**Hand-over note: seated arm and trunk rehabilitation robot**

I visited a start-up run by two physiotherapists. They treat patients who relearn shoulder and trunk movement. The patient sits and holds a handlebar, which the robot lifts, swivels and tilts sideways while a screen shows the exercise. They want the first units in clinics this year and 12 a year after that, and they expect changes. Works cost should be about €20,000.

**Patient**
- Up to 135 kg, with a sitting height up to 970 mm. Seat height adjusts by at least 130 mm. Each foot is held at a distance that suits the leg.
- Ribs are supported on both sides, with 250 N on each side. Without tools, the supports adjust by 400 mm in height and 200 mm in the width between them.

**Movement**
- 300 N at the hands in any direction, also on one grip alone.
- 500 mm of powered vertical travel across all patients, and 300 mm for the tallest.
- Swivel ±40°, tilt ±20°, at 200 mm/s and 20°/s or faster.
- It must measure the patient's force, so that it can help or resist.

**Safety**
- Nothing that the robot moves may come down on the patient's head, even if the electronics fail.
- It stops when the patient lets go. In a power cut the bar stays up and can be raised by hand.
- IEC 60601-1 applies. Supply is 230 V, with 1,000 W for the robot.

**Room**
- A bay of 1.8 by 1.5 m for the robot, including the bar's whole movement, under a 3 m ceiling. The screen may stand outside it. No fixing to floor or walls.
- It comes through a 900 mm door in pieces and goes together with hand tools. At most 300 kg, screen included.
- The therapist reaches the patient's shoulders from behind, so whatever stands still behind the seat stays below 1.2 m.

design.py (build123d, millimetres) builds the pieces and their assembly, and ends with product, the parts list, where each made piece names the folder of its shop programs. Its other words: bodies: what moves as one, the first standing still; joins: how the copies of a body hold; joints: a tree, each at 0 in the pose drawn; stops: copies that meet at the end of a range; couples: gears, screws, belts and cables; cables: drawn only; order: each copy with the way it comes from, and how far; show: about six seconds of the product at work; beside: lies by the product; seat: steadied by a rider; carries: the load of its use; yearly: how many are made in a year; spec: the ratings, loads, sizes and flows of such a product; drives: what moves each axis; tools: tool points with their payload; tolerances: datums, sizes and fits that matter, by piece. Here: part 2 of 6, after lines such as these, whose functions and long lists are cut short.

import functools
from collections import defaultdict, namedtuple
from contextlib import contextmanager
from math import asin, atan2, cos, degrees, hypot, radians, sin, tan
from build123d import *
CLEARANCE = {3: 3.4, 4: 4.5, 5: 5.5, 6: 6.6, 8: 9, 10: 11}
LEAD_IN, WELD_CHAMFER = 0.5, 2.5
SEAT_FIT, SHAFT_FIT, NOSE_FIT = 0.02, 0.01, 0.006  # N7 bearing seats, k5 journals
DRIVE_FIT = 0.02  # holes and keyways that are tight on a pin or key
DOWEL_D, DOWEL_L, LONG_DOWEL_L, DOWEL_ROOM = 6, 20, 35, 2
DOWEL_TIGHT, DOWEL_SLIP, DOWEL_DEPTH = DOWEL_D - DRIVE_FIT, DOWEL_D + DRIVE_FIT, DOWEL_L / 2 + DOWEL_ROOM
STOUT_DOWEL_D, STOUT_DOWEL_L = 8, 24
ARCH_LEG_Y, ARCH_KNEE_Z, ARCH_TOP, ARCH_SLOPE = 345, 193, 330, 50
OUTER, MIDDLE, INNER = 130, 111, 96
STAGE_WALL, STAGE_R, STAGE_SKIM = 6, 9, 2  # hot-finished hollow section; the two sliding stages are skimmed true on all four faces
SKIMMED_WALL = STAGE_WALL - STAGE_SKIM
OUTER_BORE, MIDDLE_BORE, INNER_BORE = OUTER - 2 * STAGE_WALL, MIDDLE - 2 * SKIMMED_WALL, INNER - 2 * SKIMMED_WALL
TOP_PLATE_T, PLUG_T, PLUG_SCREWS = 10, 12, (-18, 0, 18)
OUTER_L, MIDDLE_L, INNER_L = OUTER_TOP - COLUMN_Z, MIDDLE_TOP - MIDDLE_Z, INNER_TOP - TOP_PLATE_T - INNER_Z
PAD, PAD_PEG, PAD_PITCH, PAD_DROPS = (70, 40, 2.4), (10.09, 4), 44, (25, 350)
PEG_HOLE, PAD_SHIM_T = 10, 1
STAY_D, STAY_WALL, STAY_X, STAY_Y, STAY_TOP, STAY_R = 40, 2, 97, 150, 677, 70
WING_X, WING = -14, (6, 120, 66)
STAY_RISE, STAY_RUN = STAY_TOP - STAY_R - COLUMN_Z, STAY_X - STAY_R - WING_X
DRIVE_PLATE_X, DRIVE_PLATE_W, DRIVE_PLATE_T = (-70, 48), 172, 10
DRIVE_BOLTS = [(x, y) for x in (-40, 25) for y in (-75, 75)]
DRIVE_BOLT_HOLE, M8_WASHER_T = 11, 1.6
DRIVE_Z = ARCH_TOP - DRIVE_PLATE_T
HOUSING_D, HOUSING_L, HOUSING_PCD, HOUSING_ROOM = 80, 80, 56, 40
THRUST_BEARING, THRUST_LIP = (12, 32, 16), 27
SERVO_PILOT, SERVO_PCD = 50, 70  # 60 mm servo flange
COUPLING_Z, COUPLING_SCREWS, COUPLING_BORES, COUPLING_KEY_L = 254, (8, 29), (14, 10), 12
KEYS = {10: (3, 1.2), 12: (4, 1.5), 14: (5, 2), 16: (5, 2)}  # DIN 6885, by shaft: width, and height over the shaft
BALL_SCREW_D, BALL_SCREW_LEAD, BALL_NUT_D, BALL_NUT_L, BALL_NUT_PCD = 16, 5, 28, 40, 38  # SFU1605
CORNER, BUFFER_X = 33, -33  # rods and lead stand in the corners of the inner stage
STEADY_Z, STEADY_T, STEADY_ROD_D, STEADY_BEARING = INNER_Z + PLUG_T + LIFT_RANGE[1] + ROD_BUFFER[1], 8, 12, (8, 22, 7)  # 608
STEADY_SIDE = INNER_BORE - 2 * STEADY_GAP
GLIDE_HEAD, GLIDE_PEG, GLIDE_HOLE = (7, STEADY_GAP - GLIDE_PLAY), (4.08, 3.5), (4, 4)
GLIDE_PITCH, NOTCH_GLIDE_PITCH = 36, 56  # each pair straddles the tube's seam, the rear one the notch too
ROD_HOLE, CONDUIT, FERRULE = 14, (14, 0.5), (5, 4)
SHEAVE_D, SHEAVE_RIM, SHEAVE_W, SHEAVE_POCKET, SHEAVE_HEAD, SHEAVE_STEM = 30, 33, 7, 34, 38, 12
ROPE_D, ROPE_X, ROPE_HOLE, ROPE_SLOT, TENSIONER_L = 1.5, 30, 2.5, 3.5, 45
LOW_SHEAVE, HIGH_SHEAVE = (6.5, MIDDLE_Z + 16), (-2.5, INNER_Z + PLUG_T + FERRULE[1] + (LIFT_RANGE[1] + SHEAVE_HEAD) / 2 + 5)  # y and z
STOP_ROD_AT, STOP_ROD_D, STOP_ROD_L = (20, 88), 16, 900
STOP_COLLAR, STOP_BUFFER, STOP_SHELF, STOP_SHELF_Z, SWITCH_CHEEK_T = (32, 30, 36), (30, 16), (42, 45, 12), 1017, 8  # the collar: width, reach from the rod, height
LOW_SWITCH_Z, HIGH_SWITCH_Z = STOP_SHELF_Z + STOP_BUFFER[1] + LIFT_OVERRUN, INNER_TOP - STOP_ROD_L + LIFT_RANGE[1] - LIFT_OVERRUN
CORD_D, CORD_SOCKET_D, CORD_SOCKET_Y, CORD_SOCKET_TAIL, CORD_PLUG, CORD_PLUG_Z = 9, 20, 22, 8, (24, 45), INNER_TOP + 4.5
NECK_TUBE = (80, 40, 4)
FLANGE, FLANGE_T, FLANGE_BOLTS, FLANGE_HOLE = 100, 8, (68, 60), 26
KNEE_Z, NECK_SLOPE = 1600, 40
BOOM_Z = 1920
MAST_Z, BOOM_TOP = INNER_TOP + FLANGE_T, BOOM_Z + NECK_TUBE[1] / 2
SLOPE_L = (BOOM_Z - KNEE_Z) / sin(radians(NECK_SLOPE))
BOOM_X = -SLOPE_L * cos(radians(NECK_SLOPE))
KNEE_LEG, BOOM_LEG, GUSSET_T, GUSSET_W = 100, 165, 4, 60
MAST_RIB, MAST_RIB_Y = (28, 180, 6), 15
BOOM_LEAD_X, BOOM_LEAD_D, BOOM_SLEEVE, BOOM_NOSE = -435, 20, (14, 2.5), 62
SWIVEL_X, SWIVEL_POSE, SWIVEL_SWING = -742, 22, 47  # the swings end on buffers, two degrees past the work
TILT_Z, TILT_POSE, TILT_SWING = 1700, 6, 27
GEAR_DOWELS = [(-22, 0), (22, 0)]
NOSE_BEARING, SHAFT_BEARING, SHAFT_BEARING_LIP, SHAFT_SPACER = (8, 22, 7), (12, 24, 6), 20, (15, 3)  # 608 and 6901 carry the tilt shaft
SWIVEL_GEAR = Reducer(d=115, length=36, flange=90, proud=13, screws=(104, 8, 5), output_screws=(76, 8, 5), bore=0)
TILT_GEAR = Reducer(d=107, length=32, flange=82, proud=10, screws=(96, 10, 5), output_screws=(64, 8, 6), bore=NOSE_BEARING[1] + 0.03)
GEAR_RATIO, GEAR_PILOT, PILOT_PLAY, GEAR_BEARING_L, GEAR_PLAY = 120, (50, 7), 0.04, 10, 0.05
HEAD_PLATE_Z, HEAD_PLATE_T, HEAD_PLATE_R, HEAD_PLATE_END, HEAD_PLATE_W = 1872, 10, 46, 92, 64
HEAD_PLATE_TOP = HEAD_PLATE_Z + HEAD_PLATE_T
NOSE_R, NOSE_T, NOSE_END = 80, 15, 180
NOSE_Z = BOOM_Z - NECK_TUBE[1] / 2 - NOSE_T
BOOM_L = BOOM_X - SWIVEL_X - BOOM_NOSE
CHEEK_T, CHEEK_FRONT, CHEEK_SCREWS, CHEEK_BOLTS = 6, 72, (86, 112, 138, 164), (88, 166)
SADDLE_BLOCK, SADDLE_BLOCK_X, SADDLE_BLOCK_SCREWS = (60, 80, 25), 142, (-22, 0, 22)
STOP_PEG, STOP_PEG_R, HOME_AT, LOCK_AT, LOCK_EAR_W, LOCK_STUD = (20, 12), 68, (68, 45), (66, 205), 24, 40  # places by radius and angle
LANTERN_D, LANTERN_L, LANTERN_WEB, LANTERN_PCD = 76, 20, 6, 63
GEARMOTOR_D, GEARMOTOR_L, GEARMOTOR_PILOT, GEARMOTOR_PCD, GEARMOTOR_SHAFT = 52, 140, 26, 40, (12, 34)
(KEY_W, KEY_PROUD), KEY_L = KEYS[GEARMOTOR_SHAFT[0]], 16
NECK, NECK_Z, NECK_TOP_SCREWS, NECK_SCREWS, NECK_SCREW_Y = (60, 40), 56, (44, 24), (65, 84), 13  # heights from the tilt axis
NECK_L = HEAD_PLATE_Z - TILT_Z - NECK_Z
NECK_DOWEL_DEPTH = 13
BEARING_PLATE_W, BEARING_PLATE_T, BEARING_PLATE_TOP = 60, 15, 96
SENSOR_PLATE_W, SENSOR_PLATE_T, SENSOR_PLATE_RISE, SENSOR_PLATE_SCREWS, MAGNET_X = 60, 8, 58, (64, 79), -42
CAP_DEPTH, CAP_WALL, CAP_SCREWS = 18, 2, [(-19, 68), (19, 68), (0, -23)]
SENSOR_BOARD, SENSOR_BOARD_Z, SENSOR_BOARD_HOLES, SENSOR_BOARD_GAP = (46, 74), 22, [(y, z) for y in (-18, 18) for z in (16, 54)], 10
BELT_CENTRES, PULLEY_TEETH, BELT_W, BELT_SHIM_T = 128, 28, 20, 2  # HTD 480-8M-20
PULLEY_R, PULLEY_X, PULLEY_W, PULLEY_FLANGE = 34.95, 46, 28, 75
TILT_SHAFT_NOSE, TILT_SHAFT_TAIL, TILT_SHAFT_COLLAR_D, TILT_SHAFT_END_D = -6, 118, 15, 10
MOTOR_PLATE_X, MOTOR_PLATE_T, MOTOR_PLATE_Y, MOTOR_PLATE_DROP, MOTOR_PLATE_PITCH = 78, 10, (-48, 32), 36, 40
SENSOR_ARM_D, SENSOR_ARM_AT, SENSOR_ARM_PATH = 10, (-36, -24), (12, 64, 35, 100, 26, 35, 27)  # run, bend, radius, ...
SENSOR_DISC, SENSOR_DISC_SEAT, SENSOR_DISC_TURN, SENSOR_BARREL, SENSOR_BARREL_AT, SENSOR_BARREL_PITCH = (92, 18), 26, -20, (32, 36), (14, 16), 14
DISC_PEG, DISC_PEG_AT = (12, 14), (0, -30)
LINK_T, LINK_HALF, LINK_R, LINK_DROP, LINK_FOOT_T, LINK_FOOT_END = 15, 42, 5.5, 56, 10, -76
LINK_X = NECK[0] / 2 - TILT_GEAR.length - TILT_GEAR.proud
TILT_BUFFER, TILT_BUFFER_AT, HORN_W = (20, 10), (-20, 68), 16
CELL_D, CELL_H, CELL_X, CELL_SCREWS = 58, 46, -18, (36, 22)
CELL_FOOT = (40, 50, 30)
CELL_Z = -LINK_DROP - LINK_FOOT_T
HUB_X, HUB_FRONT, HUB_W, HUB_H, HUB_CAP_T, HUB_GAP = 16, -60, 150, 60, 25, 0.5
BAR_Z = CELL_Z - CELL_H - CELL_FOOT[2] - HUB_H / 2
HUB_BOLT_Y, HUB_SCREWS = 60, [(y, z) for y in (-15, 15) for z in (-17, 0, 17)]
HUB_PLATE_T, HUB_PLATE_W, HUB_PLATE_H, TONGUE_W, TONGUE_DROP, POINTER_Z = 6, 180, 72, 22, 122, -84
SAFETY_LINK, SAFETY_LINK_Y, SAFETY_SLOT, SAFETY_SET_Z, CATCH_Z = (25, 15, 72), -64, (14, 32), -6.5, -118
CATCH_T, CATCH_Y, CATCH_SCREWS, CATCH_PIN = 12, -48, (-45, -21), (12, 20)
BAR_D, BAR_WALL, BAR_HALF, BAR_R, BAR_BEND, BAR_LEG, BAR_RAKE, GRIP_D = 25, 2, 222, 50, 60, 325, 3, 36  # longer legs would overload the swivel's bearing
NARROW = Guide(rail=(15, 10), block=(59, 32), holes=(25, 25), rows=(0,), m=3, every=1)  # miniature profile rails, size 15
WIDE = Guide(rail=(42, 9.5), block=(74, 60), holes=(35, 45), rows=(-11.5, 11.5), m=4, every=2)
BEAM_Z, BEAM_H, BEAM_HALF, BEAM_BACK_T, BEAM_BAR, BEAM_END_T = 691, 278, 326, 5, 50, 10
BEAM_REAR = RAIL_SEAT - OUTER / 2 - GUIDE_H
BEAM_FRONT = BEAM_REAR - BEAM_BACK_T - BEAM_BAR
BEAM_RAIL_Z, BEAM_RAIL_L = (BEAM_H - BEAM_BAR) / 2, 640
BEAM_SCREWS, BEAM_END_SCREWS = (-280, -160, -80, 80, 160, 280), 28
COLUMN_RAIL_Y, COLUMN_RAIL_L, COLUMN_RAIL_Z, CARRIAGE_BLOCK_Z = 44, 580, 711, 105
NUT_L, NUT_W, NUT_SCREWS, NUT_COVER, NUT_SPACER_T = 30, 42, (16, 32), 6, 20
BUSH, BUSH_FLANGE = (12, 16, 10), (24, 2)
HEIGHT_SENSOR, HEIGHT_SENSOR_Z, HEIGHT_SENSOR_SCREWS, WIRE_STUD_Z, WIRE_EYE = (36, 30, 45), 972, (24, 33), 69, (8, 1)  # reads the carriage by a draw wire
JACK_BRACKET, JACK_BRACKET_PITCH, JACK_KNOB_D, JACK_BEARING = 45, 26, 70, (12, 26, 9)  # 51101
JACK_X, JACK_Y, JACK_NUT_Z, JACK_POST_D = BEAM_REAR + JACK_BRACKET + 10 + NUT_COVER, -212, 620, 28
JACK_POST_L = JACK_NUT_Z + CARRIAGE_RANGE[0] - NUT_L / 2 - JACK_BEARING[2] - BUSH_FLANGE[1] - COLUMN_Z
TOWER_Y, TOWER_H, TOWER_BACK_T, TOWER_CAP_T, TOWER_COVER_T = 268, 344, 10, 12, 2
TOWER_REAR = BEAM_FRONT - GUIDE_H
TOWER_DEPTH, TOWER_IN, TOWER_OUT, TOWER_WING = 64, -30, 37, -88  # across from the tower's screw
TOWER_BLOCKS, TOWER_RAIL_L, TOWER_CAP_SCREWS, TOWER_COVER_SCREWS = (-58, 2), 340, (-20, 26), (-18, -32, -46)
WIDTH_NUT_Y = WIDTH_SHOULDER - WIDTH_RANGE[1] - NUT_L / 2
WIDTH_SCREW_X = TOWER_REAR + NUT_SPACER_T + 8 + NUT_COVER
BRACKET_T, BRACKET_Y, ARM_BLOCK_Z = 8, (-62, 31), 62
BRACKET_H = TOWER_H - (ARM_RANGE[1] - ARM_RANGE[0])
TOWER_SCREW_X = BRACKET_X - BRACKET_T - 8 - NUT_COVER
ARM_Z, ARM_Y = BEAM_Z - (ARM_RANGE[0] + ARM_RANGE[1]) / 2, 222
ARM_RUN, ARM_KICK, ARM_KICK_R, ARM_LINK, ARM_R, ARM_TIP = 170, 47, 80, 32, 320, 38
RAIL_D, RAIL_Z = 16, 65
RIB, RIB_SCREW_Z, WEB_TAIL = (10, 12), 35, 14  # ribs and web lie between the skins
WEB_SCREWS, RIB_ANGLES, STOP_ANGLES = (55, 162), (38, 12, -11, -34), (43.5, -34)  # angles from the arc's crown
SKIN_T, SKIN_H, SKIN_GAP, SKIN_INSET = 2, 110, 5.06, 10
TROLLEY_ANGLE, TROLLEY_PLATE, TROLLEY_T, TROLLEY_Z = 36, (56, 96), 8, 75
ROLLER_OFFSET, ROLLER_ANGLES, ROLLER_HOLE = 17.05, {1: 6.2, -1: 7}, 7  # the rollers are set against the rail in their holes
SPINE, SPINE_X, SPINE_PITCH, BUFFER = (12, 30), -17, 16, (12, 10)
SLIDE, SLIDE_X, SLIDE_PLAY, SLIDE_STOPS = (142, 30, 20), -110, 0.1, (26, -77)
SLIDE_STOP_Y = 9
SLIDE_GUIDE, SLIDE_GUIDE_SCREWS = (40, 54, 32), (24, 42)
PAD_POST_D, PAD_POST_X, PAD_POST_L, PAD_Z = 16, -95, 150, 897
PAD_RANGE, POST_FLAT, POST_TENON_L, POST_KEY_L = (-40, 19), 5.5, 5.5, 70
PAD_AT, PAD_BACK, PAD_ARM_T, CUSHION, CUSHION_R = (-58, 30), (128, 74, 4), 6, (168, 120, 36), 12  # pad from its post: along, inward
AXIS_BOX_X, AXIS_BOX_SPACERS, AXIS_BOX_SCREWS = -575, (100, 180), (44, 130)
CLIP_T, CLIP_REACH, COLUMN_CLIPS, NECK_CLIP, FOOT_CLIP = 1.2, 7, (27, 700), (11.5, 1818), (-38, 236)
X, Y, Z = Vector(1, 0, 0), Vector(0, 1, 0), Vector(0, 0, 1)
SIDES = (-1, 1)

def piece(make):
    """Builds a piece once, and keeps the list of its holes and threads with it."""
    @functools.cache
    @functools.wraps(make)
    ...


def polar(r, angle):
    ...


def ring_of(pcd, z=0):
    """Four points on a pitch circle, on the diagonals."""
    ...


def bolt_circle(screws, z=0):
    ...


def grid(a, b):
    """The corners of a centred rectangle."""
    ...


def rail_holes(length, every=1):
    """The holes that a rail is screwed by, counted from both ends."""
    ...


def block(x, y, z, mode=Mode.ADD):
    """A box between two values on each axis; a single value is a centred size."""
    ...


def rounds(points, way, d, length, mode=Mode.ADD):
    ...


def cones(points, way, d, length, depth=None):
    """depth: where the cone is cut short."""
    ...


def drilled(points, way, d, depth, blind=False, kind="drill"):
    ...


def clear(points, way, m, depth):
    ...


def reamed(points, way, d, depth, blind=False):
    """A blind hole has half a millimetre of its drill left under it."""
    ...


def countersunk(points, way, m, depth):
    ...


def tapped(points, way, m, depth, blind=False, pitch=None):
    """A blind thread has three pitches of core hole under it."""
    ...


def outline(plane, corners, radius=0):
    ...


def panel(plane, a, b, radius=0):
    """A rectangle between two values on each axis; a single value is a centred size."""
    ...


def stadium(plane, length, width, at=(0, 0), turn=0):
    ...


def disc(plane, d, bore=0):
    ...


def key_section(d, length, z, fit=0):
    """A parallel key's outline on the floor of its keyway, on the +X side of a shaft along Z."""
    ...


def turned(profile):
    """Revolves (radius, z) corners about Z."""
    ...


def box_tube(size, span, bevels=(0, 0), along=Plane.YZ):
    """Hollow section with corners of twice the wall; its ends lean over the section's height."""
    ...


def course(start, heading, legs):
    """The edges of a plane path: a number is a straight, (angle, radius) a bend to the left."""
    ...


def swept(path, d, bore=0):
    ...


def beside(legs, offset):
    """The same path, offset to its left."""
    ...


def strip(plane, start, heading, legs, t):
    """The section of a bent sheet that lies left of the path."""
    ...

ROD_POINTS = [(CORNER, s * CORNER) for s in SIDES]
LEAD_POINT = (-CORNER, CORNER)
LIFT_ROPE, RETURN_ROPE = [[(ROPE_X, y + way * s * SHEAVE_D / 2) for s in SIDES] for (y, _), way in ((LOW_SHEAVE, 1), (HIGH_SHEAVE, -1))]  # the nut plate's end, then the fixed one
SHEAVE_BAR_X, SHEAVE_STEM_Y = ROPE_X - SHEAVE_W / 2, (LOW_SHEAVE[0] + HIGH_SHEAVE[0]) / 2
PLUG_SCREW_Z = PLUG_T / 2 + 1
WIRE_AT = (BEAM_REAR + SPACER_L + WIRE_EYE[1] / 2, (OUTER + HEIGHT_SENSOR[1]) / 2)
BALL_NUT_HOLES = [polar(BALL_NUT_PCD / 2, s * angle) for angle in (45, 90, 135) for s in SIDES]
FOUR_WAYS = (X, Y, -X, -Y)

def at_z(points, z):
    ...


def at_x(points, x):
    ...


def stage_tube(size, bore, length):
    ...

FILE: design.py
@piece
def make_switch_cheek():
    """Braces the stop's shelf, and holds both limit switches."""
    t, wall = SWITCH_CHEEK_T, OUTER / 2 - STOP_ROD_AT[1]
    low, high = LOW_SWITCH_Z - STOP_SHELF_Z, HIGH_SWITCH_Z - STOP_SHELF_Z
    with BuildPart() as part:
        block((0, t), (wall, wall + STOP_SHELF[1]), (high - 14, low + 14))
        tapped([(t, 0, z) for z in (low, high)], -X, 8, t, pitch=1)
    return part.part


@piece
def make_inner_stage():
    with BuildPart() as part:
        stage_tube(INNER, INNER_BORE, INNER_L)
        for s in SIDES:
            countersunk([(x, s * INNER / 2, PLUG_SCREW_Z) for x in PLUG_SCREWS], -s * Y, 4, SKIMMED_WALL)
    return part.part


@piece
def make_slide_pad():
    a, b, t = PAD
    with BuildPart() as part:
        extrude(panel(Plane.XY, a, b, 4), -t)
        rounds([(s * PAD_PITCH / 2, 0, 0) for s in SIDES], Z, *PAD_PEG)
    return part.part


@piece
def make_pad_shim():
    """Lies behind a slide pad; its thickness, 0.1 to 2, is chosen from the bore as measured there, to leave 0.1 of play."""
    a, b, _ = PAD
    with BuildPart() as part:
        extrude(panel(Plane.XY, a, b, 4), PAD_SHIM_T)
        drilled([(s * PAD_PITCH / 2, 0, 0) for s in SIDES], Z, PEG_HOLE + 0.5, PAD_SHIM_T)
    return part.part


@piece
def make_stage_cap():
    with BuildPart() as part:
        extrude(panel(Plane.XY, INNER, INNER, STAGE_R - STAGE_SKIM), TOP_PLATE_T)
        drilled([(0, CORD_SOCKET_Y, TOP_PLATE_T)], -Z, CORD_SOCKET_D + 0.4, TOP_PLATE_T)
        tapped(at_z(grid(*FLANGE_BOLTS), TOP_PLATE_T), -Z, 8, TOP_PLATE_T)
    return part.part


@piece
def make_nut_plate():
    """Closes the inner stage and carries the ball nut."""
    side, t = INNER_BORE - 0.2, PLUG_T
    with BuildPart() as part:
        extrude(panel(Plane.XY, side, side, 5), t)
        drilled([(0, 0, t)], -Z, BALL_NUT_D + 0.4, t)
        drilled(at_z(ROD_POINTS, t), -Z, ROD_HOLE, t)
        drilled([(*LEAD_POINT, t)], -Z, CONDUIT[0] + 2, t)
        block((SHEAVE_BAR_X - 1, side), (SHEAVE_STEM_Y - SHEAVE_STEM / 2 - 1, SHEAVE_STEM_Y + SHEAVE_STEM / 2 + 1), (0, t), Mode.SUBTRACT)
        for held, passing in (LIFT_ROPE, RETURN_ROPE):
            drilled([(*held, t)], -Z, ROPE_HOLE, t)
            drilled([(*passing, t)], -Z, 4, t)
        tapped(at_z(BALL_NUT_HOLES, 0), Z, 5, t)
        for s in SIDES:
            tapped([(x, s * side / 2, PLUG_SCREW_Z) for x in PLUG_SCREWS], -s * Y, 4, 9, blind=True)
    return part.part


@piece
def make_drive_plate():
    """Its wide holes let the screw line up under the nut: the bolts are tightened last, with the head hung and the lift at its lowest."""
    t = DRIVE_PLATE_T
    with BuildPart() as part:
        extrude(panel(Plane.XY, DRIVE_PLATE_X, DRIVE_PLATE_W, 6), t)
        drilled([(0, 0, t)], -Z, THRUST_LIP, t)
        reamed([(*LEAD_POINT, t)], -Z, CONDUIT[0] + 0.05, t)
        drilled(at_z(DRIVE_BOLTS, t), -Z, DRIVE_BOLT_HOLE, t)
        clear(at_z(ROD_POINTS, t), -Z, 6, t)
        countersunk(ring_of(HOUSING_PCD, t), -Z, 6, t)
        tapped([(BUFFER_X, 0, t)], -Z, 6, t)
        tapped([(*RETURN_ROPE[1], t)], -Z, 4, t)
    return part.part


@piece
def make_drive_housing():
    """Thrust bearing above, coupling within, servo below."""
    r, top, c = HOUSING_D / 2, HOUSING_L, LEAD_IN
    seat, floor, pilot = (THRUST_BEARING[1] - SEAT_FIT) / 2, HOUSING_L - THRUST_BEARING[2], SERVO_PILOT / 2
    with BuildPart() as part:
        turned([(pilot + c, 0), (r - c, 0), (r, c), (r, top - c), (r - c, top), (seat + c, top), (seat, top - c), (seat, floor), (THRUST_LIP / 2, floor),
                (THRUST_LIP / 2, floor - 4), (HOUSING_ROOM / 2, floor - 4), (HOUSING_ROOM / 2, 4), (pilot, 4), (pilot, c)])
        tapped(ring_of(HOUSING_PCD, top), -Z, 6, 13, blind=True)
        tapped(ring_of(SERVO_PCD), Z, 5, 11, blind=True)
        drilled([(r, 0, COUPLING_Z + z - DRIVE_Z + top) for z in COUPLING_SCREWS], -X, 10, r - 17)
    return part.part


@piece
def make_steady_rod():
    length = STEADY_Z - ARCH_TOP
    with BuildPart() as part:
        rounds([(0, 0, 0)], Z, STEADY_ROD_D, length)
        tapped([(0, 0, 0)], Z, 6, 14, blind=True)
        tapped([(0, 0, length)], -Z, 6, 14, blind=True)
    return part.part


def glide_points(way):
    pitch = NOTCH_GLIDE_PITCH if way == X else GLIDE_PITCH
    return [way * STEADY_SIDE / 2 + way.cross(Z) * s * pitch / 2 + Z * STEADY_T / 2 for s in SIDES]


@piece
def make_steady_plate():
    """Holds the top of the ball screw and the fixed end of the lifting rope, and backs the upper buffers; the sheave bar's head rises into its notch."""
    side, t, notch = STEADY_SIDE, STEADY_T, SHEAVE_HEAD / 2 + 1
    with BuildPart() as part:
        extrude(panel(Plane.XY, side, side, 5), t)
        drilled([(*LEAD_POINT, t)], -Z, CONDUIT[0] + 0.2, t)
        reamed([(0, 0, t)], -Z, STEADY_BEARING[1] + 0.03, t)
        clear(at_z(ROD_POINTS, t), -Z, 6, t)
        block((SHEAVE_BAR_X - 1, side), (HIGH_SHEAVE[0] - notch, HIGH_SHEAVE[0] + notch), (0, t), Mode.SUBTRACT)
        drilled([(*LIFT_ROPE[1], t)], -Z, ROPE_HOLE, t)
        for way in FOUR_WAYS:
            reamed(glide_points(way), -way, *GLIDE_HOLE, blind=True)
    return part.part


@piece
def make_steady_glide():
    """Guides the steady plate in the inner stage, so that the screw can't whirl; its head is faced to suit the bore as measured at its narrowest."""
    (d, h), (peg, length), c = GLIDE_HEAD, GLIDE_PEG, LEAD_IN
    with BuildPart() as part:
        turned([(0, -length), (peg / 2 - c, -length), (peg / 2, c - length), (peg / 2, 0), (d / 2, 0), (d / 2, h - c), (d / 2 - c, h), (0, h)])
    return part.part


@piece
def make_lead_conduit():
    """Keeps the head's cord off the moving nut plate."""
    d, wall = CONDUIT
    with BuildPart() as part:
        extrude(disc(Plane.XY, d, d - 2 * wall), STEADY_Z + STEADY_T - DRIVE_Z)
    return part.part


STAY_LEGS = [STAY_RISE, (90, STAY_R), STAY_RUN]


@piece
def make_stay():
    with BuildPart() as part:
        swept(Plane.XZ * course((0, 0), 90, STAY_LEGS), STAY_D, STAY_D - 2 * STAY_WALL)
    return part.part


@piece
def make_stay_wing():
    t, a, b = WING
    with BuildPart() as part:
        extrude(outline(Plane.YZ, [(0, -b / 2), (a - 8, -b / 2), (a, 8 - b / 2), (a, b / 2 - 8), (a - 8, b / 2), (0, b / 2)]), t / 2, both=True)
    return part.part


@piece
def make_jack_post():
    r, seat, top, c = JACK_POST_D / 2, BUSH[1] / 2, JACK_POST_L, LEAD_IN
    with BuildPart() as part:
        turned([(7, 0), (r, 0), (r, top - c), (r - c, top), (seat + c, top), (seat, top - c), (seat, top - 12), (7, top - 12)])
    return part.part


# ================================================================ gooseneck
KNEE_ANGLE = 90 - NECK_SLOPE


@piece
def make_mast_flange():
    half, (x, y), rim = FLANGE / 2, STOP_ROD_AT, STOP_ROD_D - 2
    ear = [(half, y - rim), (x + rim, y + rim), (x - rim, y + rim), (-x - rim, half)]  # carries the stop rod
    with BuildPart() as part:
        extrude(outline(Plane.XY, [(-half, half), (-half, -half), (half, -half), *ear], 8), FLANGE_T)
        drilled([(0, CORD_SOCKET_Y, FLANGE_T)], -Z, FLANGE_HOLE, FLANGE_T)
        clear(at_z(grid(*FLANGE_BOLTS) + [STOP_ROD_AT], FLANGE_T), -Z, 8, FLANGE_T)
    return part.part


@piece
def make_mast():
    with BuildPart() as part:
        box_tube(NECK_TUBE, (0, KNEE_Z - MAST_Z), (0, KNEE_ANGLE / 2))
    return part.part


@piece
def make_mast_rib():
    a, h, t = MAST_RIB
    with BuildPart() as part:
        extrude(outline(Plane.XZ, [(0, 0), (0, h), (-4, h), (-a, t), (-a, 0)]), t / 2, both=True)
    return part.part


@piece
def make_boom_slope():
    with BuildPart() as part:
        box_tube(NECK_TUBE, (0, SLOPE_L), (-KNEE_ANGLE / 2, NECK_SLOPE / 2))
    return part.part


@piece
def make_boom():
    w, h, wall = NECK_TUBE
    with BuildPart() as part:
        box_tube(NECK_TUBE, (0, BOOM_L), (-NECK_SLOPE / 2, 0))
        for s in SIDES:  # the sleeves' welds lie in the chamfers, and are dressed flush under the cheeks
            mouths, d = [(BOOM_X - SWIVEL_X - x, s * w / 2, 0) for x in CHEEK_BOLTS], BOOM_SLEEVE[0] + 0.1
            drilled(mouths, -s * Y, d, wall, kind="weld")
            cones(mouths, -s * Y, d + 2 * WELD_CHAMFER, d / 2 + WELD_CHAMFER)
        drilled([(BOOM_X - BOOM_LEAD_X, 0, h / 2)], -Z, BOOM_LEAD_D, wall)
        tapped([(BOOM_X - AXIS_BOX_X + x, y, h / 2) for y, x in grid(*AXIS_BOX_SCREWS)], -Z, 4, wall)
    return part.part


@piece
def make_boom_sleeve():
    """Keeps a bolt of the head from crushing the tube."""
    d, wall = BOOM_SLEEVE
    with BuildPart() as part:
        extrude(disc(Plane.XY, d, d - 2 * wall), NECK_TUBE[0] / 2, both=True)
    return part.part


def gusset(leg, bend):
    """A triangle in a corner that bends by so many degrees; its apex is the origin, its tips are blunt."""
    half, drop = polar(leg, bend / 2)
    tip = half - 2 / tan(radians(bend / 2))
    with BuildPart() as part:
        extrude(outline(Plane.XY, [(0, 0), (-tip, 2 - drop), (-tip, -drop), (tip, -drop), (tip, 2 - drop)]), GUSSET_T / 2, both=True)
    return part.part


def gusset_strap(leg, bend):
    with BuildPart() as part:
        block(2 * polar(leg, bend / 2)[0], (-GUSSET_T, 0), GUSSET_W)
    return part.part


@piece
def make_knee_gusset():
    return gusset(KNEE_LEG, KNEE_ANGLE)


@piece
def make_knee_strap():
    return gusset_strap(KNEE_LEG, KNEE_ANGLE)


@piece
def make_boom_gusset():
    return gusset(BOOM_LEG, NECK_SLOPE)


@piece
def make_boom_strap():
    return gusset_strap(BOOM_LEG, NECK_SLOPE)


# ================================================================ head: swivel
CHEEK_HOLES = {6: [(x, NOSE_Z + NOSE_T / 2) for x in CHEEK_SCREWS], 8: [(x, BOOM_Z) for x in CHEEK_BOLTS],
               5: [(SADDLE_BLOCK_X + x, NOSE_Z - SADDLE_BLOCK[2] / 2) for x in SADDLE_BLOCK_SCREWS]}
NOSE_FLOOR = HEAD_PLATE_TOP + SWIVEL_GEAR.proud - NOSE_Z
STOP_PEG_POINTS = [polar(STOP_PEG_R, s * (SWIVEL_SWING + degrees(asin((HEAD_PLATE_W + STOP_PEG[0]) / 2 / STOP_PEG_R)))) for s in SIDES]
MOTOR_PLATE_TOP = HEAD_PLATE_Z - BELT_SHIM_T - TILT_Z - BELT_CENTRES
NECK_HOLES = [(s * NECK_SCREW_Y, z) for s in SIDES for z in NECK_SCREWS]


@piece
def make_head_cheek():
    top, low, lobe = NOSE_T + NECK_TUBE[1] - 2, -SADDLE_BLOCK[2], SADDLE_BLOCK_X - SADDLE_BLOCK[0] / 2
    with BuildPart() as part:
        extrude(outline(Plane.XZ, [(CHEEK_FRONT, -1), (lobe - 12, -1), (lobe - 2, low), (NOSE_END, low), (NOSE_END, top), (CHEEK_FRONT, top)], 5), CHEEK_T / 2, both=True)
        for m, points in CHEEK_HOLES.items():
            clear([(x, -CHEEK_T / 2, z - NOSE_Z) for x, z in points], Y, m, CHEEK_T)
    return part.part


@piece
def make_boom_saddle():
    a, b, h = SADDLE_BLOCK
    with BuildPart() as part:
        block(a, b, (-h, 0))
        for s in SIDES:
            tapped([(x, s * b / 2, -h / 2) for x in SADDLE_BLOCK_SCREWS], -s * Y, 5, 12, blind=True)
    return part.part


@piece
def make_swivel_housing():
    """The swivel's reducer stands in its recess, so that the head hangs on the plate and not on screws; its tail lies under the boom."""
    t, w, gear = NOSE_T, NECK_TUBE[0], SWIVEL_GEAR
    with BuildPart() as part:
        with BuildSketch() as plan:
            Circle(NOSE_R)
            Rectangle(NOSE_END, w, align=(Align.MIN, Align.CENTER))
            fillet(plan.vertices().filter_by(lambda v: v.X > 0), 2)
        extrude(amount=t)
        rounds([(0, 0, 0)], Z, gear.flange + 2, t, Mode.SUBTRACT)
        rounds([(0, 0, NOSE_FLOOR)], Z, gear.d + 2 * PILOT_PLAY, t, Mode.SUBTRACT)
        cones([(0, 0, t)], -Z, gear.d + 2 * (PILOT_PLAY + LEAD_IN), gear.d / 2 + PILOT_PLAY + LEAD_IN, t - NOSE_FLOOR)
        tapped(bolt_circle(gear.screws, NOSE_FLOOR), -Z, gear.screws[2], NOSE_FLOOR)
        tapped(at_z(STOP_PEG_POINTS, 0), Z, 10, t)
        tapped([(*polar(*HOME_AT), 0)], Z, 8, t, pitch=1)
        drilled([(*polar(*LOCK_AT), 0)], Z, 8.5, t)  # the transport lock enters here
        for s in SIDES:
            tapped([(x, s * w / 2, t / 2) for x in CHEEK_SCREWS], -s * Y, 6, 12, blind=True)
    return part.part


@piece
def make_motor_lantern():
    r, room, pilot, top, c = LANTERN_D / 2, (GEAR_PILOT[0] + PILOT_PLAY) / 2, GEARMOTOR_PILOT / 2, LANTERN_L, LEAD_IN
    with BuildPart() as part:
        turned([(room + c, 0), (r - c, 0), (r, c), (r, top - c), (r - c, top), (pilot + c, top), (pilot, top - c), (pilot, top - LANTERN_WEB), (room, top - LANTERN_WEB), (room, c)])
        clear(ring_of(LANTERN_PCD, top), -Z, 5, top)
        drilled(ring_of(GEARMOTOR_PCD, top), -Z, 5.2, LANTERN_WEB)
    return part.part


@piece
def make_head_plate():
    """Its tongue carries the tilt motor, and swings between the two stop pegs."""
    t, (reach, angle) = HEAD_PLATE_T, LOCK_AT
    with BuildPart() as part:
        with BuildSketch():
            Circle(HEAD_PLATE_R)
            RectangleRounded(HEAD_PLATE_END, HEAD_PLATE_W, 6, align=(Align.MIN, Align.CENTER))
            with Locations(polar(reach / 2, angle)):
                SlotCenterToCenter(reach, LOCK_EAR_W, rotation=angle)
        extrude(amount=t)
        clear(bolt_circle(SWIVEL_GEAR.output_screws, t), -Z, 5, t)
        countersunk(at_z(grid(*NECK_TOP_SCREWS), t), -Z, 6, t)
        reamed(at_z(GEAR_DOWELS, t), -Z, DOWEL_TIGHT, t)
        countersunk([(MOTOR_PLATE_X + MOTOR_PLATE_T / 2, s * MOTOR_PLATE_PITCH / 2, t) for s in SIDES], -Z, 5, t)
        tapped([(*polar(*LOCK_AT), t)], -Z, 8, t)
    return part.part


@piece
def make_head_neck():
    a, b = NECK
    with BuildPart() as part:
        block(a, b, (0, NECK_L))
        tapped(at_z(grid(*NECK_TOP_SCREWS), NECK_L), -Z, 6, 17, blind=True)
        reamed(at_z(GEAR_DOWELS, NECK_L), -Z, DOWEL_SLIP, NECK_DOWEL_DEPTH + DOWEL_ROOM, blind=True)
        tapped([(a / 2, y, z - NECK_Z) for y, z in NECK_HOLES], -X, 6, 17, blind=True)
        reamed([(a / 2, 0, z - NECK_Z) for z in NECK_SCREWS], -X, STOUT_DOWEL_D + DRIVE_FIT, STOUT_DOWEL_L / 2 + DOWEL_ROOM, blind=True)
        tapped([(-a / 2, 0, z - NECK_Z) for z in SENSOR_PLATE_SCREWS], X, 5, 14, blind=True)
        for s in SIDES:
            tapped([(TILT_BUFFER_AT[0], s * b / 2, TILT_BUFFER_AT[1] - NECK_Z)], -s * Y, 6, 10, blind=True)
        tapped([(NECK_CLIP[0], b / 2, NECK_CLIP[1] - TILT_Z - NECK_Z)], -Y, 4, 8, blind=True)
    return part.part


def head_outline(plane, inset=0):
    return stadium(plane, SENSOR_PLATE_RISE + SENSOR_PLATE_W - 2 * inset, SENSOR_PLATE_W - 2 * inset, (0, SENSOR_PLATE_RISE / 2), 90)


@piece
def make_bearing_plate():
    """Carries the tilt's reducer, and next to the pulley the tilt shaft's bearing, which the reducer's pilot shuts in. Z is the axis, Y is up."""
    t, gear, floor = BEARING_PLATE_T, TILT_GEAR, GEAR_PILOT[1] + 0.5
    seats = ((GEAR_PILOT[0] + PILOT_PLAY, 0, floor), (SHAFT_BEARING[1] - SEAT_FIT, floor, GEAR_PILOT[1] + SHAFT_BEARING[2]))
    with BuildPart() as part:
        with BuildSketch() as face:
            Circle(gear.d / 2)
            Rectangle(BEARING_PLATE_W, BEARING_PLATE_TOP, align=(Align.CENTER, Align.MIN))
            fillet(face.vertices().filter_by(lambda v: v.Y > 1), 16)
        extrude(amount=t)
        rounds([(0, 0, 0)], Z, SHAFT_BEARING_LIP, t, Mode.SUBTRACT)
        for d, start, end in seats:
            drilled([(0, 0, start)], Z, d, end - start, kind="seat")
            cones([(0, 0, start)], Z, d + 2 * LEAD_IN, d / 2 + LEAD_IN, 1)
        tapped([(x, y, t) for y, x, _ in bolt_circle(gear.screws)], -Z, gear.screws[2], t)
        countersunk(at_z(NECK_HOLES, t), -Z, 6, t)
        reamed([(0, y, 0) for y in NECK_SCREWS], Z, STOUT_DOWEL_D - DRIVE_FIT, t)
    return part.part


@piece
def make_sensor_plate():
    """Carries the sensor board in front of the tilt magnet."""
    t = SENSOR_PLATE_T
    with BuildPart() as part:
        extrude(head_outline(Plane.XY), t)
        drilled([(0, 0, t)], -Z, 2 * DOWEL_D, t)
        countersunk([(0, y, t) for y in SENSOR_PLATE_SCREWS], -Z, 5, t)
        tapped(at_z(CAP_SCREWS + SENSOR_BOARD_HOLES, t), -Z, 3, t)
    return part.part


@piece
def make_sensor_cap():
    with BuildPart() as part:
        extrude(head_outline(Plane.XY), CAP_DEPTH)
        fillet(part.edges().group_by(Axis.Z)[-1], 3)
        extrude(head_outline(Plane.XY, CAP_WALL), CAP_DEPTH - CAP_WALL, mode=Mode.SUBTRACT)
        rounds(at_z(CAP_SCREWS, 0), Z, 8, CAP_DEPTH - 1)
        clear(at_z(CAP_SCREWS, CAP_DEPTH), -Z, 3, CAP_DEPTH)
        block(SENSOR_PLATE_W + 2, (21, 49), (0, 10), Mode.SUBTRACT)  # cable notches
    return part.part


@piece
def make_motor_plate():
    """X is the gearmotor's axis."""
    t, top = MOTOR_PLATE_T, MOTOR_PLATE_TOP
    y, z = SENSOR_ARM_AT
    with BuildPart() as part:
        extrude(panel(Plane.YZ, MOTOR_PLATE_Y, (-MOTOR_PLATE_DROP, top), 6), t)
        drilled([(0, 0, 0)], X, GEARMOTOR_PILOT + 0.4, t)
        drilled([(0, a, b) for a, b, _ in ring_of(GEARMOTOR_PCD)], X, 5.2, t)
        tapped([(t / 2, s * MOTOR_PLATE_PITCH / 2, top) for s in SIDES], -Z, 5, 15, blind=True)
        reamed([(0, y, z)], X, SENSOR_ARM_D + 0.05, t)
        tapped([(t / 2, MOTOR_PLATE_Y[0], z)], Y, 5, y - MOTOR_PLATE_Y[0] - 3)
    return part.part


@piece
def make_belt_shim():
    """The belt goes on slack, and the motor plate is drawn up against this shim; a thinner one tightens it."""
    a, slot = MOTOR_PLATE_T / 2 + 2, CLEARANCE[5]
    with BuildPart() as part:
        extrude(panel(Plane.XY, 2 * a, MOTOR_PLATE_PITCH + 16, 2), BELT_SHIM_T)
        for s in SIDES:
            extrude(stadium(Plane.XY, 2 * a + slot, slot, (-a, s * MOTOR_PLATE_PITCH / 2)), BELT_SHIM_T, mode=Mode.SUBTRACT)
    return part.part


run, first, r1, middle, second, r2, drop = SENSOR_ARM_PATH
SENSOR_ARM_LEGS = [MOTOR_PLATE_T + run, (-first, r1), middle, (-second, r2), drop]
SENSOR_ARM_END = course((0, 0), 0, SENSOR_ARM_LEGS) @ 1
BARREL_HOLES = [(SENSOR_BARREL_AT[0], SENSOR_BARREL_AT[1] + s * SENSOR_BARREL_PITCH / 2) for s in SIDES]


@piece
def make_sensor_arm():
    with BuildPart() as part:
        swept(Plane.XZ * course((0, 0), 0, SENSOR_ARM_LEGS), SENSOR_ARM_D)
    return part.part

@piece
def make_sensor_disc():
    """Carries the posture sensor; Y is up."""
    d, t = SENSOR_DISC
    r = d / 2
    with BuildPart() as part:
        turned([(0, -t / 2), (r - 3, -t / 2), (r, 3 - t / 2), (r, t / 2 - 3), (r - 3, t / 2), (0, t / 2)])
        drilled([(0, r, 0)], -Y, SENSOR_ARM_D + 0.1, SENSOR_DISC_SEAT, blind=True)
        tapped([(0, r - SENSOR_DISC_SEAT / 2, t / 2)], -Z, 5, t / 2 - 3)
        countersunk(at_z(BARREL_HOLES, t / 2), -Z, 4, t)
        tapped([(*DISC_PEG_AT, -t / 2)], Z, 4, 10, blind=True)
    return part.part


# ================================================================ head: tilt
BELT_X, SHAFT_BEARING_X = PULLEY_X + PULLEY_W / 2, NECK[0] / 2 + GEAR_PILOT[1]
TILT_SHAFT_COLLAR = LINK_X + TILT_GEAR.proud + GEAR_BEARING_L + GEAR_PLAY
TILT_SPACERS = (SHAFT_BEARING_X - SHAFT_SPACER[1], SHAFT_BEARING_X + SHAFT_BEARING[2])
TILT_KEYS = (round((TILT_SHAFT_COLLAR + TILT_SPACERS[0]) / 2), BELT_X)
CELL_TOP_HOLES, CELL_TOP_DOWELS = grid(*CELL_SCREWS), [(s * CELL_SCREWS[0] / 2, 0) for s in SIDES]
CELL_HOLES, CELL_DOWELS = [[p[::-1] for p in points] for points in (CELL_TOP_HOLES, CELL_TOP_DOWELS)]  # on its underside


@piece
def make_tilt_shaft():
    """The input of the tilt's reducer. Along Z: the nose in its bearing, the collar, then wave generator, second bearing and pulley with a spacer between each."""
    r, seat, end, c = TILT_SHAFT_COLLAR_D / 2, GEARMOTOR_SHAFT[0] / 2, TILT_SHAFT_END_D / 2, LEAD_IN
    nose, tail, step, tight = TILT_SHAFT_NOSE, TILT_SHAFT_TAIL, PULLEY_X + PULLEY_W + 2, seat + DRIVE_FIT / 2
    journal, second, shoulder = (NOSE_BEARING[0] + NOSE_FIT) / 2, (SHAFT_BEARING[0] + SHAFT_FIT) / 2, nose + NOSE_BEARING[2]
    with BuildPart() as part:
        turned([(0, nose), (journal - c, nose), (journal, nose + c), (journal, shoulder), (journal + 1.5, shoulder), (journal + 1.5, shoulder + 1), (r, shoulder + 1),
                (r, TILT_SHAFT_COLLAR), (tight, TILT_SHAFT_COLLAR), (tight, TILT_SPACERS[0]), (second, SHAFT_BEARING_X), (second, TILT_SPACERS[1]), (seat, PULLEY_X),
                (seat, step - c), (seat - c, step), (end, step), (end, tail - c), (end - c, tail), (0, tail)])
        for z in TILT_KEYS:
            extrude(key_section(GEARMOTOR_SHAFT[0], KEY_L, z, DRIVE_FIT), KEY_W, mode=Mode.SUBTRACT)
    return part.part


@piece
def make_tilt_link():
    """One piece from the reducer's flange to the force sensor; its two horns meet the buffers on the neck."""
    face, tip, front = NECK[1] / 2 + TILT_BUFFER[1], TILT_BUFFER_AT[1] + TILT_BUFFER[0] / 2 + 3, LINK_X - LINK_T
    horn = [Vector(y, z).rotate(Axis.Z, -TILT_SWING) for y, z in ((face + HORN_W, 0), (face + HORN_W, tip), (face, tip), (face, NECK_Z - 6))]
    half = [(p.X, p.Y) for p in horn] + [(16, LINK_HALF)]
    side = half[0][0]
    with BuildPart() as part:
        with BuildSketch(Plane.YZ.offset(front)) as upright:
            Polygon((side, CELL_Z), *half, *[(-y, z) for y, z in half[::-1]], (-side, -LINK_DROP), (LINK_FOOT_END, -LINK_DROP), (LINK_FOOT_END, CELL_Z), align=None)
            fillet(upright.vertices().filter_by(lambda v: v.X > LINK_FOOT_END + 1 and v.Y > CELL_Z + 1), LINK_R)
        extrude(amount=LINK_T)
        block((CELL_X - CELL_D / 2, CELL_X + CELL_D / 2), (LINK_FOOT_END, side), (CELL_Z, -LINK_DROP))
        countersunk([(front, y, z) for z, y, _ in bolt_circle(TILT_GEAR.output_screws)], X, 6, LINK_T)
        reamed([(front, y, z) for z, y in [(0, 0), *GEAR_DOWELS]], X, DOWEL_TIGHT, LINK_T)
        countersunk([(CELL_X + x, y, -LINK_DROP) for x, y in CELL_TOP_HOLES], -Z, 6, LINK_FOOT_T)
        reamed([(CELL_X + x, y, CELL_Z) for x, y in CELL_TOP_DOWELS], Z, DOWEL_TIGHT, LINK_FOOT_T)
        clear([(CELL_X, SAFETY_LINK_Y, CELL_Z)], Z, 8, LINK_FOOT_T)
    return part.part


@piece
def make_sensor_foot():
    a, b, h = CELL_FOOT
    with BuildPart() as part:
        block(a, b, (0, h))
        clear(at_z(CELL_HOLES, h), -Z, 6, h)
        reamed(at_z(CELL_DOWELS, h), -Z, DOWEL_TIGHT, h)
    return part.part


SAFETY_SLOT_Z = CATCH_Z - CELL_Z + (SAFETY_SLOT[1] - SAFETY_SLOT[0]) / 2


@piece
def make_safety_link():
    """The catch pin rides free in its slot, and lands there if the force sensor should part; its head can't pass the slot."""
    a, b, h = SAFETY_LINK
    with BuildPart() as part:
        block(a, b, (-h, 0))
        extrude(stadium(Plane.XZ, SAFETY_SLOT[1], SAFETY_SLOT[0], (0, SAFETY_SLOT_Z), 90), b, both=True, mode=Mode.SUBTRACT)
        tapped([(0, 0, 0)], -Z, 8, 15, blind=True)
        tapped([(0, -b / 2, SAFETY_SET_Z)], Y, 5, b / 2 - 3)  # locks the knob
    return part.part


@piece
def make_catch_plate():
    """Stands on the hub, and holds the catch pin."""
    x, z, low = CELL_X - HUB_X, CATCH_Z - BAR_Z, HUB_H / 2
    front = CATCH_SCREWS[0] - 9
    with BuildPart() as part:
        extrude(outline(Plane.XZ, [(front, low), (HUB_CAP_T, low), (HUB_CAP_T, low + 12), (x + 28, z + 16), (front, z + 16)], 3), CATCH_T / 2, both=True)
        tapped([(at, 0, low) for at in CATCH_SCREWS], Z, 6, 12, blind=True)
        tapped([(x, -CATCH_T / 2, z)], Y, 10, CATCH_T)
    return part.part


HUB_HOLES, CATCH_HOLES = [(CELL_X - HUB_X + x, y) for x, y in CELL_HOLES], [(x, CATCH_Y) for x in CATCH_SCREWS]


@piece
def make_hub_block():
    with BuildPart() as part:
        block((HUB_FRONT, 0), HUB_W, HUB_H)
        rounds([(0, -HUB_W / 2, 0)], Y, BAR_D, HUB_W, Mode.SUBTRACT)
        clear([(HUB_FRONT, s * HUB_BOLT_Y, 0) for s in SIDES], X, 8, -HUB_FRONT - BAR_D / 2 + 1.5)
        clear(at_z(HUB_HOLES + CATCH_HOLES, HUB_H / 2), -Z, 6, HUB_H)
        reamed([(CELL_X - HUB_X, y, HUB_H / 2) for _, y in CELL_DOWELS], -Z, DOWEL_SLIP, DOWEL_DEPTH, blind=True)
        tapped([(HUB_FRONT, y, z) for y, z in HUB_SCREWS], X, 5, 7.5, blind=True)
    return part.part


@piece
def make_hub_cap():
    with BuildPart() as part:
        block((HUB_GAP, HUB_GAP + HUB_CAP_T), HUB_W, HUB_H)
        rounds([(0, -HUB_W / 2, 0)], Y, BAR_D, HUB_W, Mode.SUBTRACT)
        tapped([(HUB_GAP + HUB_CAP_T, s * HUB_BOLT_Y, 0) for s in SIDES], -X, 8, HUB_GAP + HUB_CAP_T - BAR_D / 2 + 1)
    return part.part


@piece
def make_hub_plate():
    w, h, tongue, t = HUB_PLATE_W / 2, HUB_PLATE_H / 2, TONGUE_W / 2, HUB_PLATE_T
    half = [(tongue, -TONGUE_DROP), (tongue, -h), (w - 28, -h), (w, -h + 20), (w, h - 20), (w - 28, h)]
    with BuildPart() as part:
        extrude(outline(Plane.YZ, half + [(-y, z) for y, z in half[::-1]], 8), -t)
        clear([(0, s * HUB_BOLT_Y, 0) for s in SIDES], -X, 8, t)
        clear([(0, y, z) for y, z in HUB_SCREWS], -X, 5, t)
        clear([(0, 0, POINTER_Z), (0, 0, 10 - TONGUE_DROP)], -X, 4, t)
    return part.part


BAR_LEGS = [BAR_LEG, (-BAR_BEND, BAR_R), 2 * BAR_HALF, (-BAR_BEND, BAR_R), BAR_LEG]
BAR_END, MID_GRIP = [course((BAR_HALF, 0), 0, [BAR_LEGS[3], leg]) @ 1 for leg in (BAR_LEG, BAR_LEG / 2)]


@piece
def make_handlebar():
    with BuildPart() as part:
        swept(Plane.YZ * course((-BAR_END.X, BAR_END.Y), BAR_BEND, BAR_LEGS), BAR_D, BAR_D - 2 * BAR_WALL)
        across = X.rotate(Axis.Y, BAR_RAKE)
        drilled([Y * s * HUB_BOLT_Y - across * BAR_D / 2 for s in SIDES], across, 8.5, BAR_D)
    return part.part


# ================================================================ cross beam and towers
BEAM_BAR_X = BEAM_FRONT + BEAM_BAR / 2 - BEAM_REAR
CARRIAGE_BLOCKS = grid(2 * COLUMN_RAIL_Y, 2 * CARRIAGE_BLOCK_Z)
TOWER_BLOCK_POINTS = [(y, s * BEAM_RAIL_Z) for y in TOWER_BLOCKS for s in SIDES]
ARM_BLOCKS = [(0, s * ARM_BLOCK_Z) for s in SIDES]
BEAM_END_HOLES = [(BEAM_BAR_X + i * BEAM_END_SCREWS / 2, s * BEAM_RAIL_Z + i * s * BEAM_END_SCREWS / 2) for i in SIDES for s in SIDES]
JACK_NUT_HOLES = [(JACK_Y + y, JACK_NUT_Z - BEAM_Z + z) for z, y in grid(*NUT_SCREWS)]
JACK_BRACKET_HOLES = [JACK_Y + s * JACK_BRACKET_PITCH / 2 for s in SIDES]
WIDTH_NUT_HOLES = [(WIDTH_NUT_Y - TOWER_Y + y, z) for y, z in grid(*NUT_SCREWS)]
ARM_NUT_HOLES = [(y, z) for z, y in grid(*NUT_SCREWS)]


def block_holes(centres, guide=NARROW):
    return [(y + a, z + b) for y, z in centres for b, a in grid(*guide.holes)]


@piece
def make_beam_back():
    t = BEAM_BACK_T
    with BuildPart() as part:
        extrude(panel(Plane.YZ, 2 * BEAM_HALF, BEAM_H, 2), -t)
        countersunk(at_x(block_holes(CARRIAGE_BLOCKS), -t), X, NARROW.m, t)
        clear([(0, y, -BEAM_RAIL_Z) for y in JACK_BRACKET_HOLES], -X, 6, t)
        clear(at_x(JACK_NUT_HOLES, 0), -X, 5, t)
        clear([(0, y, s * BEAM_RAIL_Z) for y in BEAM_SCREWS for s in SIDES], -X, 8, t)
        clear([(0, WIRE_AT[1], WIRE_STUD_Z)], -X, 4, t)
    return part.part


@piece
def make_beam_bar():
    a = BEAM_BAR / 2
    with BuildPart() as part:
        block(BEAM_BAR, 2 * BEAM_HALF, BEAM_BAR)
        tapped([(-a, y, 0) for y in rail_holes(BEAM_RAIL_L)], X, 3, 8, blind=True)
        tapped([(a, y, 0) for y in BEAM_SCREWS], -X, 8, 17, blind=True)
        tapped([(a, -y, 0) for y in JACK_BRACKET_HOLES], -X, 6, 17, blind=True)  # used on the lower bar, which is turned over
        for s in SIDES:
            tapped([(i * BEAM_END_SCREWS / 2, s * BEAM_HALF, i * BEAM_END_SCREWS / 2) for i in SIDES], -s * Y, 6, 14, blind=True)
    return part.part


@piece
def make_beam_end():
    t = BEAM_END_T
    with BuildPart() as part:
        extrude(panel(Plane.XZ, (BEAM_FRONT - BEAM_REAR, 0), BEAM_H, 2), t / 2, both=True)
        countersunk([(x, t / 2, z) for x, z in BEAM_END_HOLES], -Y, 6, t)
        reamed([(WIDTH_SCREW_X - BEAM_REAR, t / 2, 0)], -Y, BUSH[1], t)
    return part.part


@piece
def make_nut_spacer():
    with BuildPart() as part:
        block((0, NUT_SPACER_T), NUT_W, NUT_L)
        clear(at_x(ARM_NUT_HOLES, 0), X, 5, NUT_SPACER_T)
    return part.part


@piece
def make_jack_bracket():
    """Sets the jack so far behind the beam that a hand goes round its knob."""
    low = -BEAM_RAIL_Z
    with BuildPart() as part:
        block((0, JACK_BRACKET), (JACK_Y - JACK_BRACKET / 2, JACK_Y + JACK_BRACKET / 2), (low - 12, JACK_NUT_Z - BEAM_Z + NUT_L / 2))
        clear(at_x(JACK_NUT_HOLES, 0), X, 5, JACK_BRACKET)
        countersunk([(JACK_BRACKET, y, low) for y in JACK_BRACKET_HOLES], -X, 6, JACK_BRACKET)
    return part.part


@piece
def make_tower_back():
    """Rides on the beam's rails, and carries the arm's rail in front."""
    t, h, wing = TOWER_BACK_T, TOWER_H / 2, BEAM_RAIL_Z + 22
    half = [(TOWER_OUT, h), (TOWER_IN, h), (TOWER_IN, wing), (TOWER_WING, wing)]
    with BuildPart() as part:
        extrude(outline(Plane.YZ, half + [(y, -z) for y, z in half[::-1]], 2), -t)
        countersunk(at_x(block_holes(TOWER_BLOCK_POINTS), -t), X, NARROW.m, t)
        countersunk(at_x(WIDTH_NUT_HOLES, -t), X, 5, t)
        tapped([(-t, y, z) for y in WIDE.rows for z in rail_holes(TOWER_RAIL_L, WIDE.every)], X, WIDE.m, t)
        for s in SIDES:
            tapped([(-t / 2, y, s * h) for y in TOWER_CAP_SCREWS], -s * Z, 5, 12, blind=True)
    return part.part


@piece
def make_tower_cap():
    t = TOWER_CAP_T
    with BuildPart() as part:
        extrude(panel(Plane.XY, (-TOWER_DEPTH, 0), (TOWER_IN, TOWER_OUT), 3), t / 2, both=True)
        reamed([(TOWER_SCREW_X - TOWER_REAR, 0, t / 2)], -Z, BUSH[1], t)
        clear([(-TOWER_BACK_T / 2, y, t / 2) for y in TOWER_CAP_SCREWS], -Z, 5, t)
        tapped([(x, TOWER_OUT, 0) for x in TOWER_COVER_SCREWS], -Y, 4, 10, blind=True)
    return part.part


@piece
def make_tower_cover():
    t, h = TOWER_COVER_T, TOWER_H + 2 * TOWER_CAP_T
    legs = [TOWER_DEPTH - TOWER_BACK_T - t, (90, 2 * t), TOWER_OUT - TOWER_IN - t]
    with BuildPart() as part:
        extrude(strip(Plane.XY, (-TOWER_BACK_T, TOWER_OUT + t), 180, legs, t), h / 2, both=True)
        clear([(x, TOWER_OUT + t, s * (h - TOWER_CAP_T) / 2) for x in TOWER_COVER_SCREWS for s in SIDES], -Y, 4, t)
    return part.part


# ================================================================ arms: the path starts at the bracket and runs forward
ARM_LEGS = [ARM_RUN, (-ARM_KICK, ARM_KICK_R), ARM_LINK, (ARM_KICK + ARM_TIP, ARM_R)]
ARM_CENTRE = course((0, 0), 180, ARM_LEGS[:3]) @ 1 - Vector(*polar(ARM_R, 90 - ARM_KICK))
SKIN_LEGS = [ARM_RUN - SKIN_INSET, *ARM_LEGS[1:3], (ARM_KICK + ARM_TIP - 2, ARM_R)]
WEB_LEGS = [*ARM_LEGS[:2], WEB_TAIL]


def on_arc(angle, r=ARM_R):
    """A place on the arm's arc, with X pointing outward."""
    return Pos(ARM_CENTRE) * Rot(0, 0, 90 - angle) * Pos(r, 0, 0)


SCREW_RIBS = [Pos(-x, 0, 0) * Rot(0, 0, 90) for x in WEB_SCREWS] + [on_arc(a) for a in RIB_ANGLES]
SKIN_SCREWS = [rib * Pos(0, 0, s * RIB_SCREW_Z) for rib in SCREW_RIBS for s in SIDES]


@piece
def make_arm_bracket():
    with BuildPart() as part:
        extrude(panel(Plane.YZ, BRACKET_Y, BRACKET_H, 4), -BRACKET_T)
        clear(at_x(block_holes(ARM_BLOCKS, WIDE), 0), -X, WIDE.m, BRACKET_T)
        clear(at_x(ARM_NUT_HOLES, 0), -X, 5, BRACKET_T)
    return part.part


@piece
def make_arm_rail():
    with BuildPart() as part:
        swept(course((0, 0), 180, ARM_LEGS), RAIL_D)
    return part.part


@piece
def make_arm_web():
    """Fills the arm between its rails from the bracket to the arc, where the moment is greatest."""
    t = RIB[0]
    with BuildPart() as part:
        extrude(strip(Plane.XY, (0, t / 2), 180, beside(WEB_LEGS, -t / 2), t), RAIL_Z - RAIL_D / 2, both=True)
        tapped([(-x, t / 2, s * RIB_SCREW_Z) for x in WEB_SCREWS for s in SIDES], -Y, 4, t)
    return part.part


@piece
def make_arm_rib():
    with BuildPart() as part:
        block(*RIB, 2 * RAIL_Z - RAIL_D)
        tapped([(RIB[0] / 2, 0, s * RIB_SCREW_Z) for s in (-1, 0, 1)], -X, 4, RIB[0])
    return part.part


@piece
def make_arm_end():
    with BuildPart() as part:
        rounds([(0, 0, RAIL_D / 2 - RAIL_Z)], Z, RAIL_D - 2, 2 * RAIL_Z - RAIL_D)
    return part.part


def arm_skin(side, holes):
    """side: 1 outside, -1 inside."""
    offset = -SKIN_GAP - SKIN_T if side > 0 else SKIN_GAP
    with BuildPart() as part:
        extrude(strip(Plane.XY, (-SKIN_INSET, -offset), 180, beside(SKIN_LEGS, offset), SKIN_T), SKIN_H / 2, both=True)
        for place in holes:
            plane = Plane(place)
            clear([plane.origin + plane.x_dir * side * (SKIN_GAP - 0.5)], plane.x_dir * side, 4, SKIN_T + 1)
    return part.part


@piece
def make_outer_skin():
    return arm_skin(1, SKIN_SCREWS)


@piece
def make_inner_skin():
    return arm_skin(-1, SKIN_SCREWS + [on_arc(a) for a in STOP_ANGLES])


# ================================================================ pad trolley: X points out from the arm's centre
ROLLERS = [tuple(Vector(*polar(ARM_R + side * ROLLER_OFFSET, s * angle)) - X * ARM_R)[:2] for side, angle in ROLLER_ANGLES.items() for s in SIDES]
POST_KEYWAY_W, POST_KEYWAY_R = KEYS[PAD_POST_D][0] + 0.05, PAD_POST_D / 2 + KEYS[PAD_POST_D][1] + 0.3


@piece
def make_trolley_plate():
    t = TROLLEY_T
    with BuildPart() as part:
        extrude(panel(Plane.XY, *TROLLEY_PLATE, 8), t)
        drilled(at_z(ROLLERS, t), -Z, ROLLER_HOLE, t)
        tapped(at_z(grid(*SLIDE_GUIDE_SCREWS), t), -Z, 5, t)
        countersunk([(SPINE_X, s * SPINE_PITCH / 2, t) for s in SIDES], -Z, 5, t)
        clear([(0, 0, t)], -Z, 6, t)
    return part.part


@piece
def make_trolley_spine():
    with BuildPart() as part:
        block(*SPINE, 2 * TROLLEY_Z)
        for s in SIDES:
            tapped([(0, i * SPINE_PITCH / 2, s * TROLLEY_Z) for i in SIDES], -s * Z, 5, 14, blind=True)
    return part.part


@piece
def make_slide_guide():
    a, b, h = SLIDE_GUIDE
    roof = SLIDE[2] + 2 * SLIDE_PLAY
    with BuildPart() as part:
        block(a, b, (0, h))
        block(a, SLIDE[1] + 2 * SLIDE_PLAY, (0, roof), Mode.SUBTRACT)
        clear(at_z(grid(*SLIDE_GUIDE_SCREWS), h), -Z, 5, h)
        tapped([(0, 0, h)], -Z, 6, h - roof)
    return part.part


@piece
def make_pad_slide():
    a, b, h = SLIDE
    with BuildPart() as part:
        block((SLIDE_X, SLIDE_X + a), b, (0, h))
        reamed([(PAD_POST_X, 0, h)], -Z, PAD_POST_D + 0.05, h)
        block((PAD_POST_X - POST_KEYWAY_R, PAD_POST_X + POST_KEYWAY_R), POST_KEYWAY_W, (0, h), Mode.SUBTRACT)  # a keyway for the left post, and one for the right
        tapped([(PAD_POST_X, b / 2, h / 2)], -Y, 6, b)
        tapped([(SLIDE_X + a, 0, h / 2)], -X, 6, 18, blind=True)
        tapped([(x, SLIDE_STOP_Y, h) for x in SLIDE_STOPS], -Z, 4, 7, blind=True)
    return part.part


CLAMP_Z = ARM_Z + TROLLEY_Z + TROLLEY_T + SLIDE[2] / 2 - PAD_Z + PAD_ARM_T / 2
POST_FLAT_Z = (CLAMP_Z - PAD_RANGE[1] - 3, CLAMP_Z - PAD_RANGE[0] + 3)
POST_KEY_Z = sum(POST_FLAT_Z) / 2


@piece
def make_pad_post():
    """The clamp screw runs in the long flat, whose ends are its stops; the tenon and a feather key carry the pad's torque."""
    with BuildPart() as part:
        rounds([(0, 0, POST_TENON_L)], -Z, PAD_POST_D, PAD_POST_L + POST_TENON_L)
        block(PAD_POST_D, (POST_FLAT, PAD_POST_D), POST_FLAT_Z, Mode.SUBTRACT)
        extrude(key_section(PAD_POST_D, POST_KEY_L, POST_KEY_Z, DRIVE_FIT), PAD_POST_D / 2, mode=Mode.SUBTRACT)
        for s in SIDES:
            block(PAD_POST_D, (s * POST_FLAT, s * PAD_POST_D), (0, POST_TENON_L), Mode.SUBTRACT)
        tapped([(0, 0, POST_TENON_L)], -Z, 6, 16, blind=True)
    return part.part
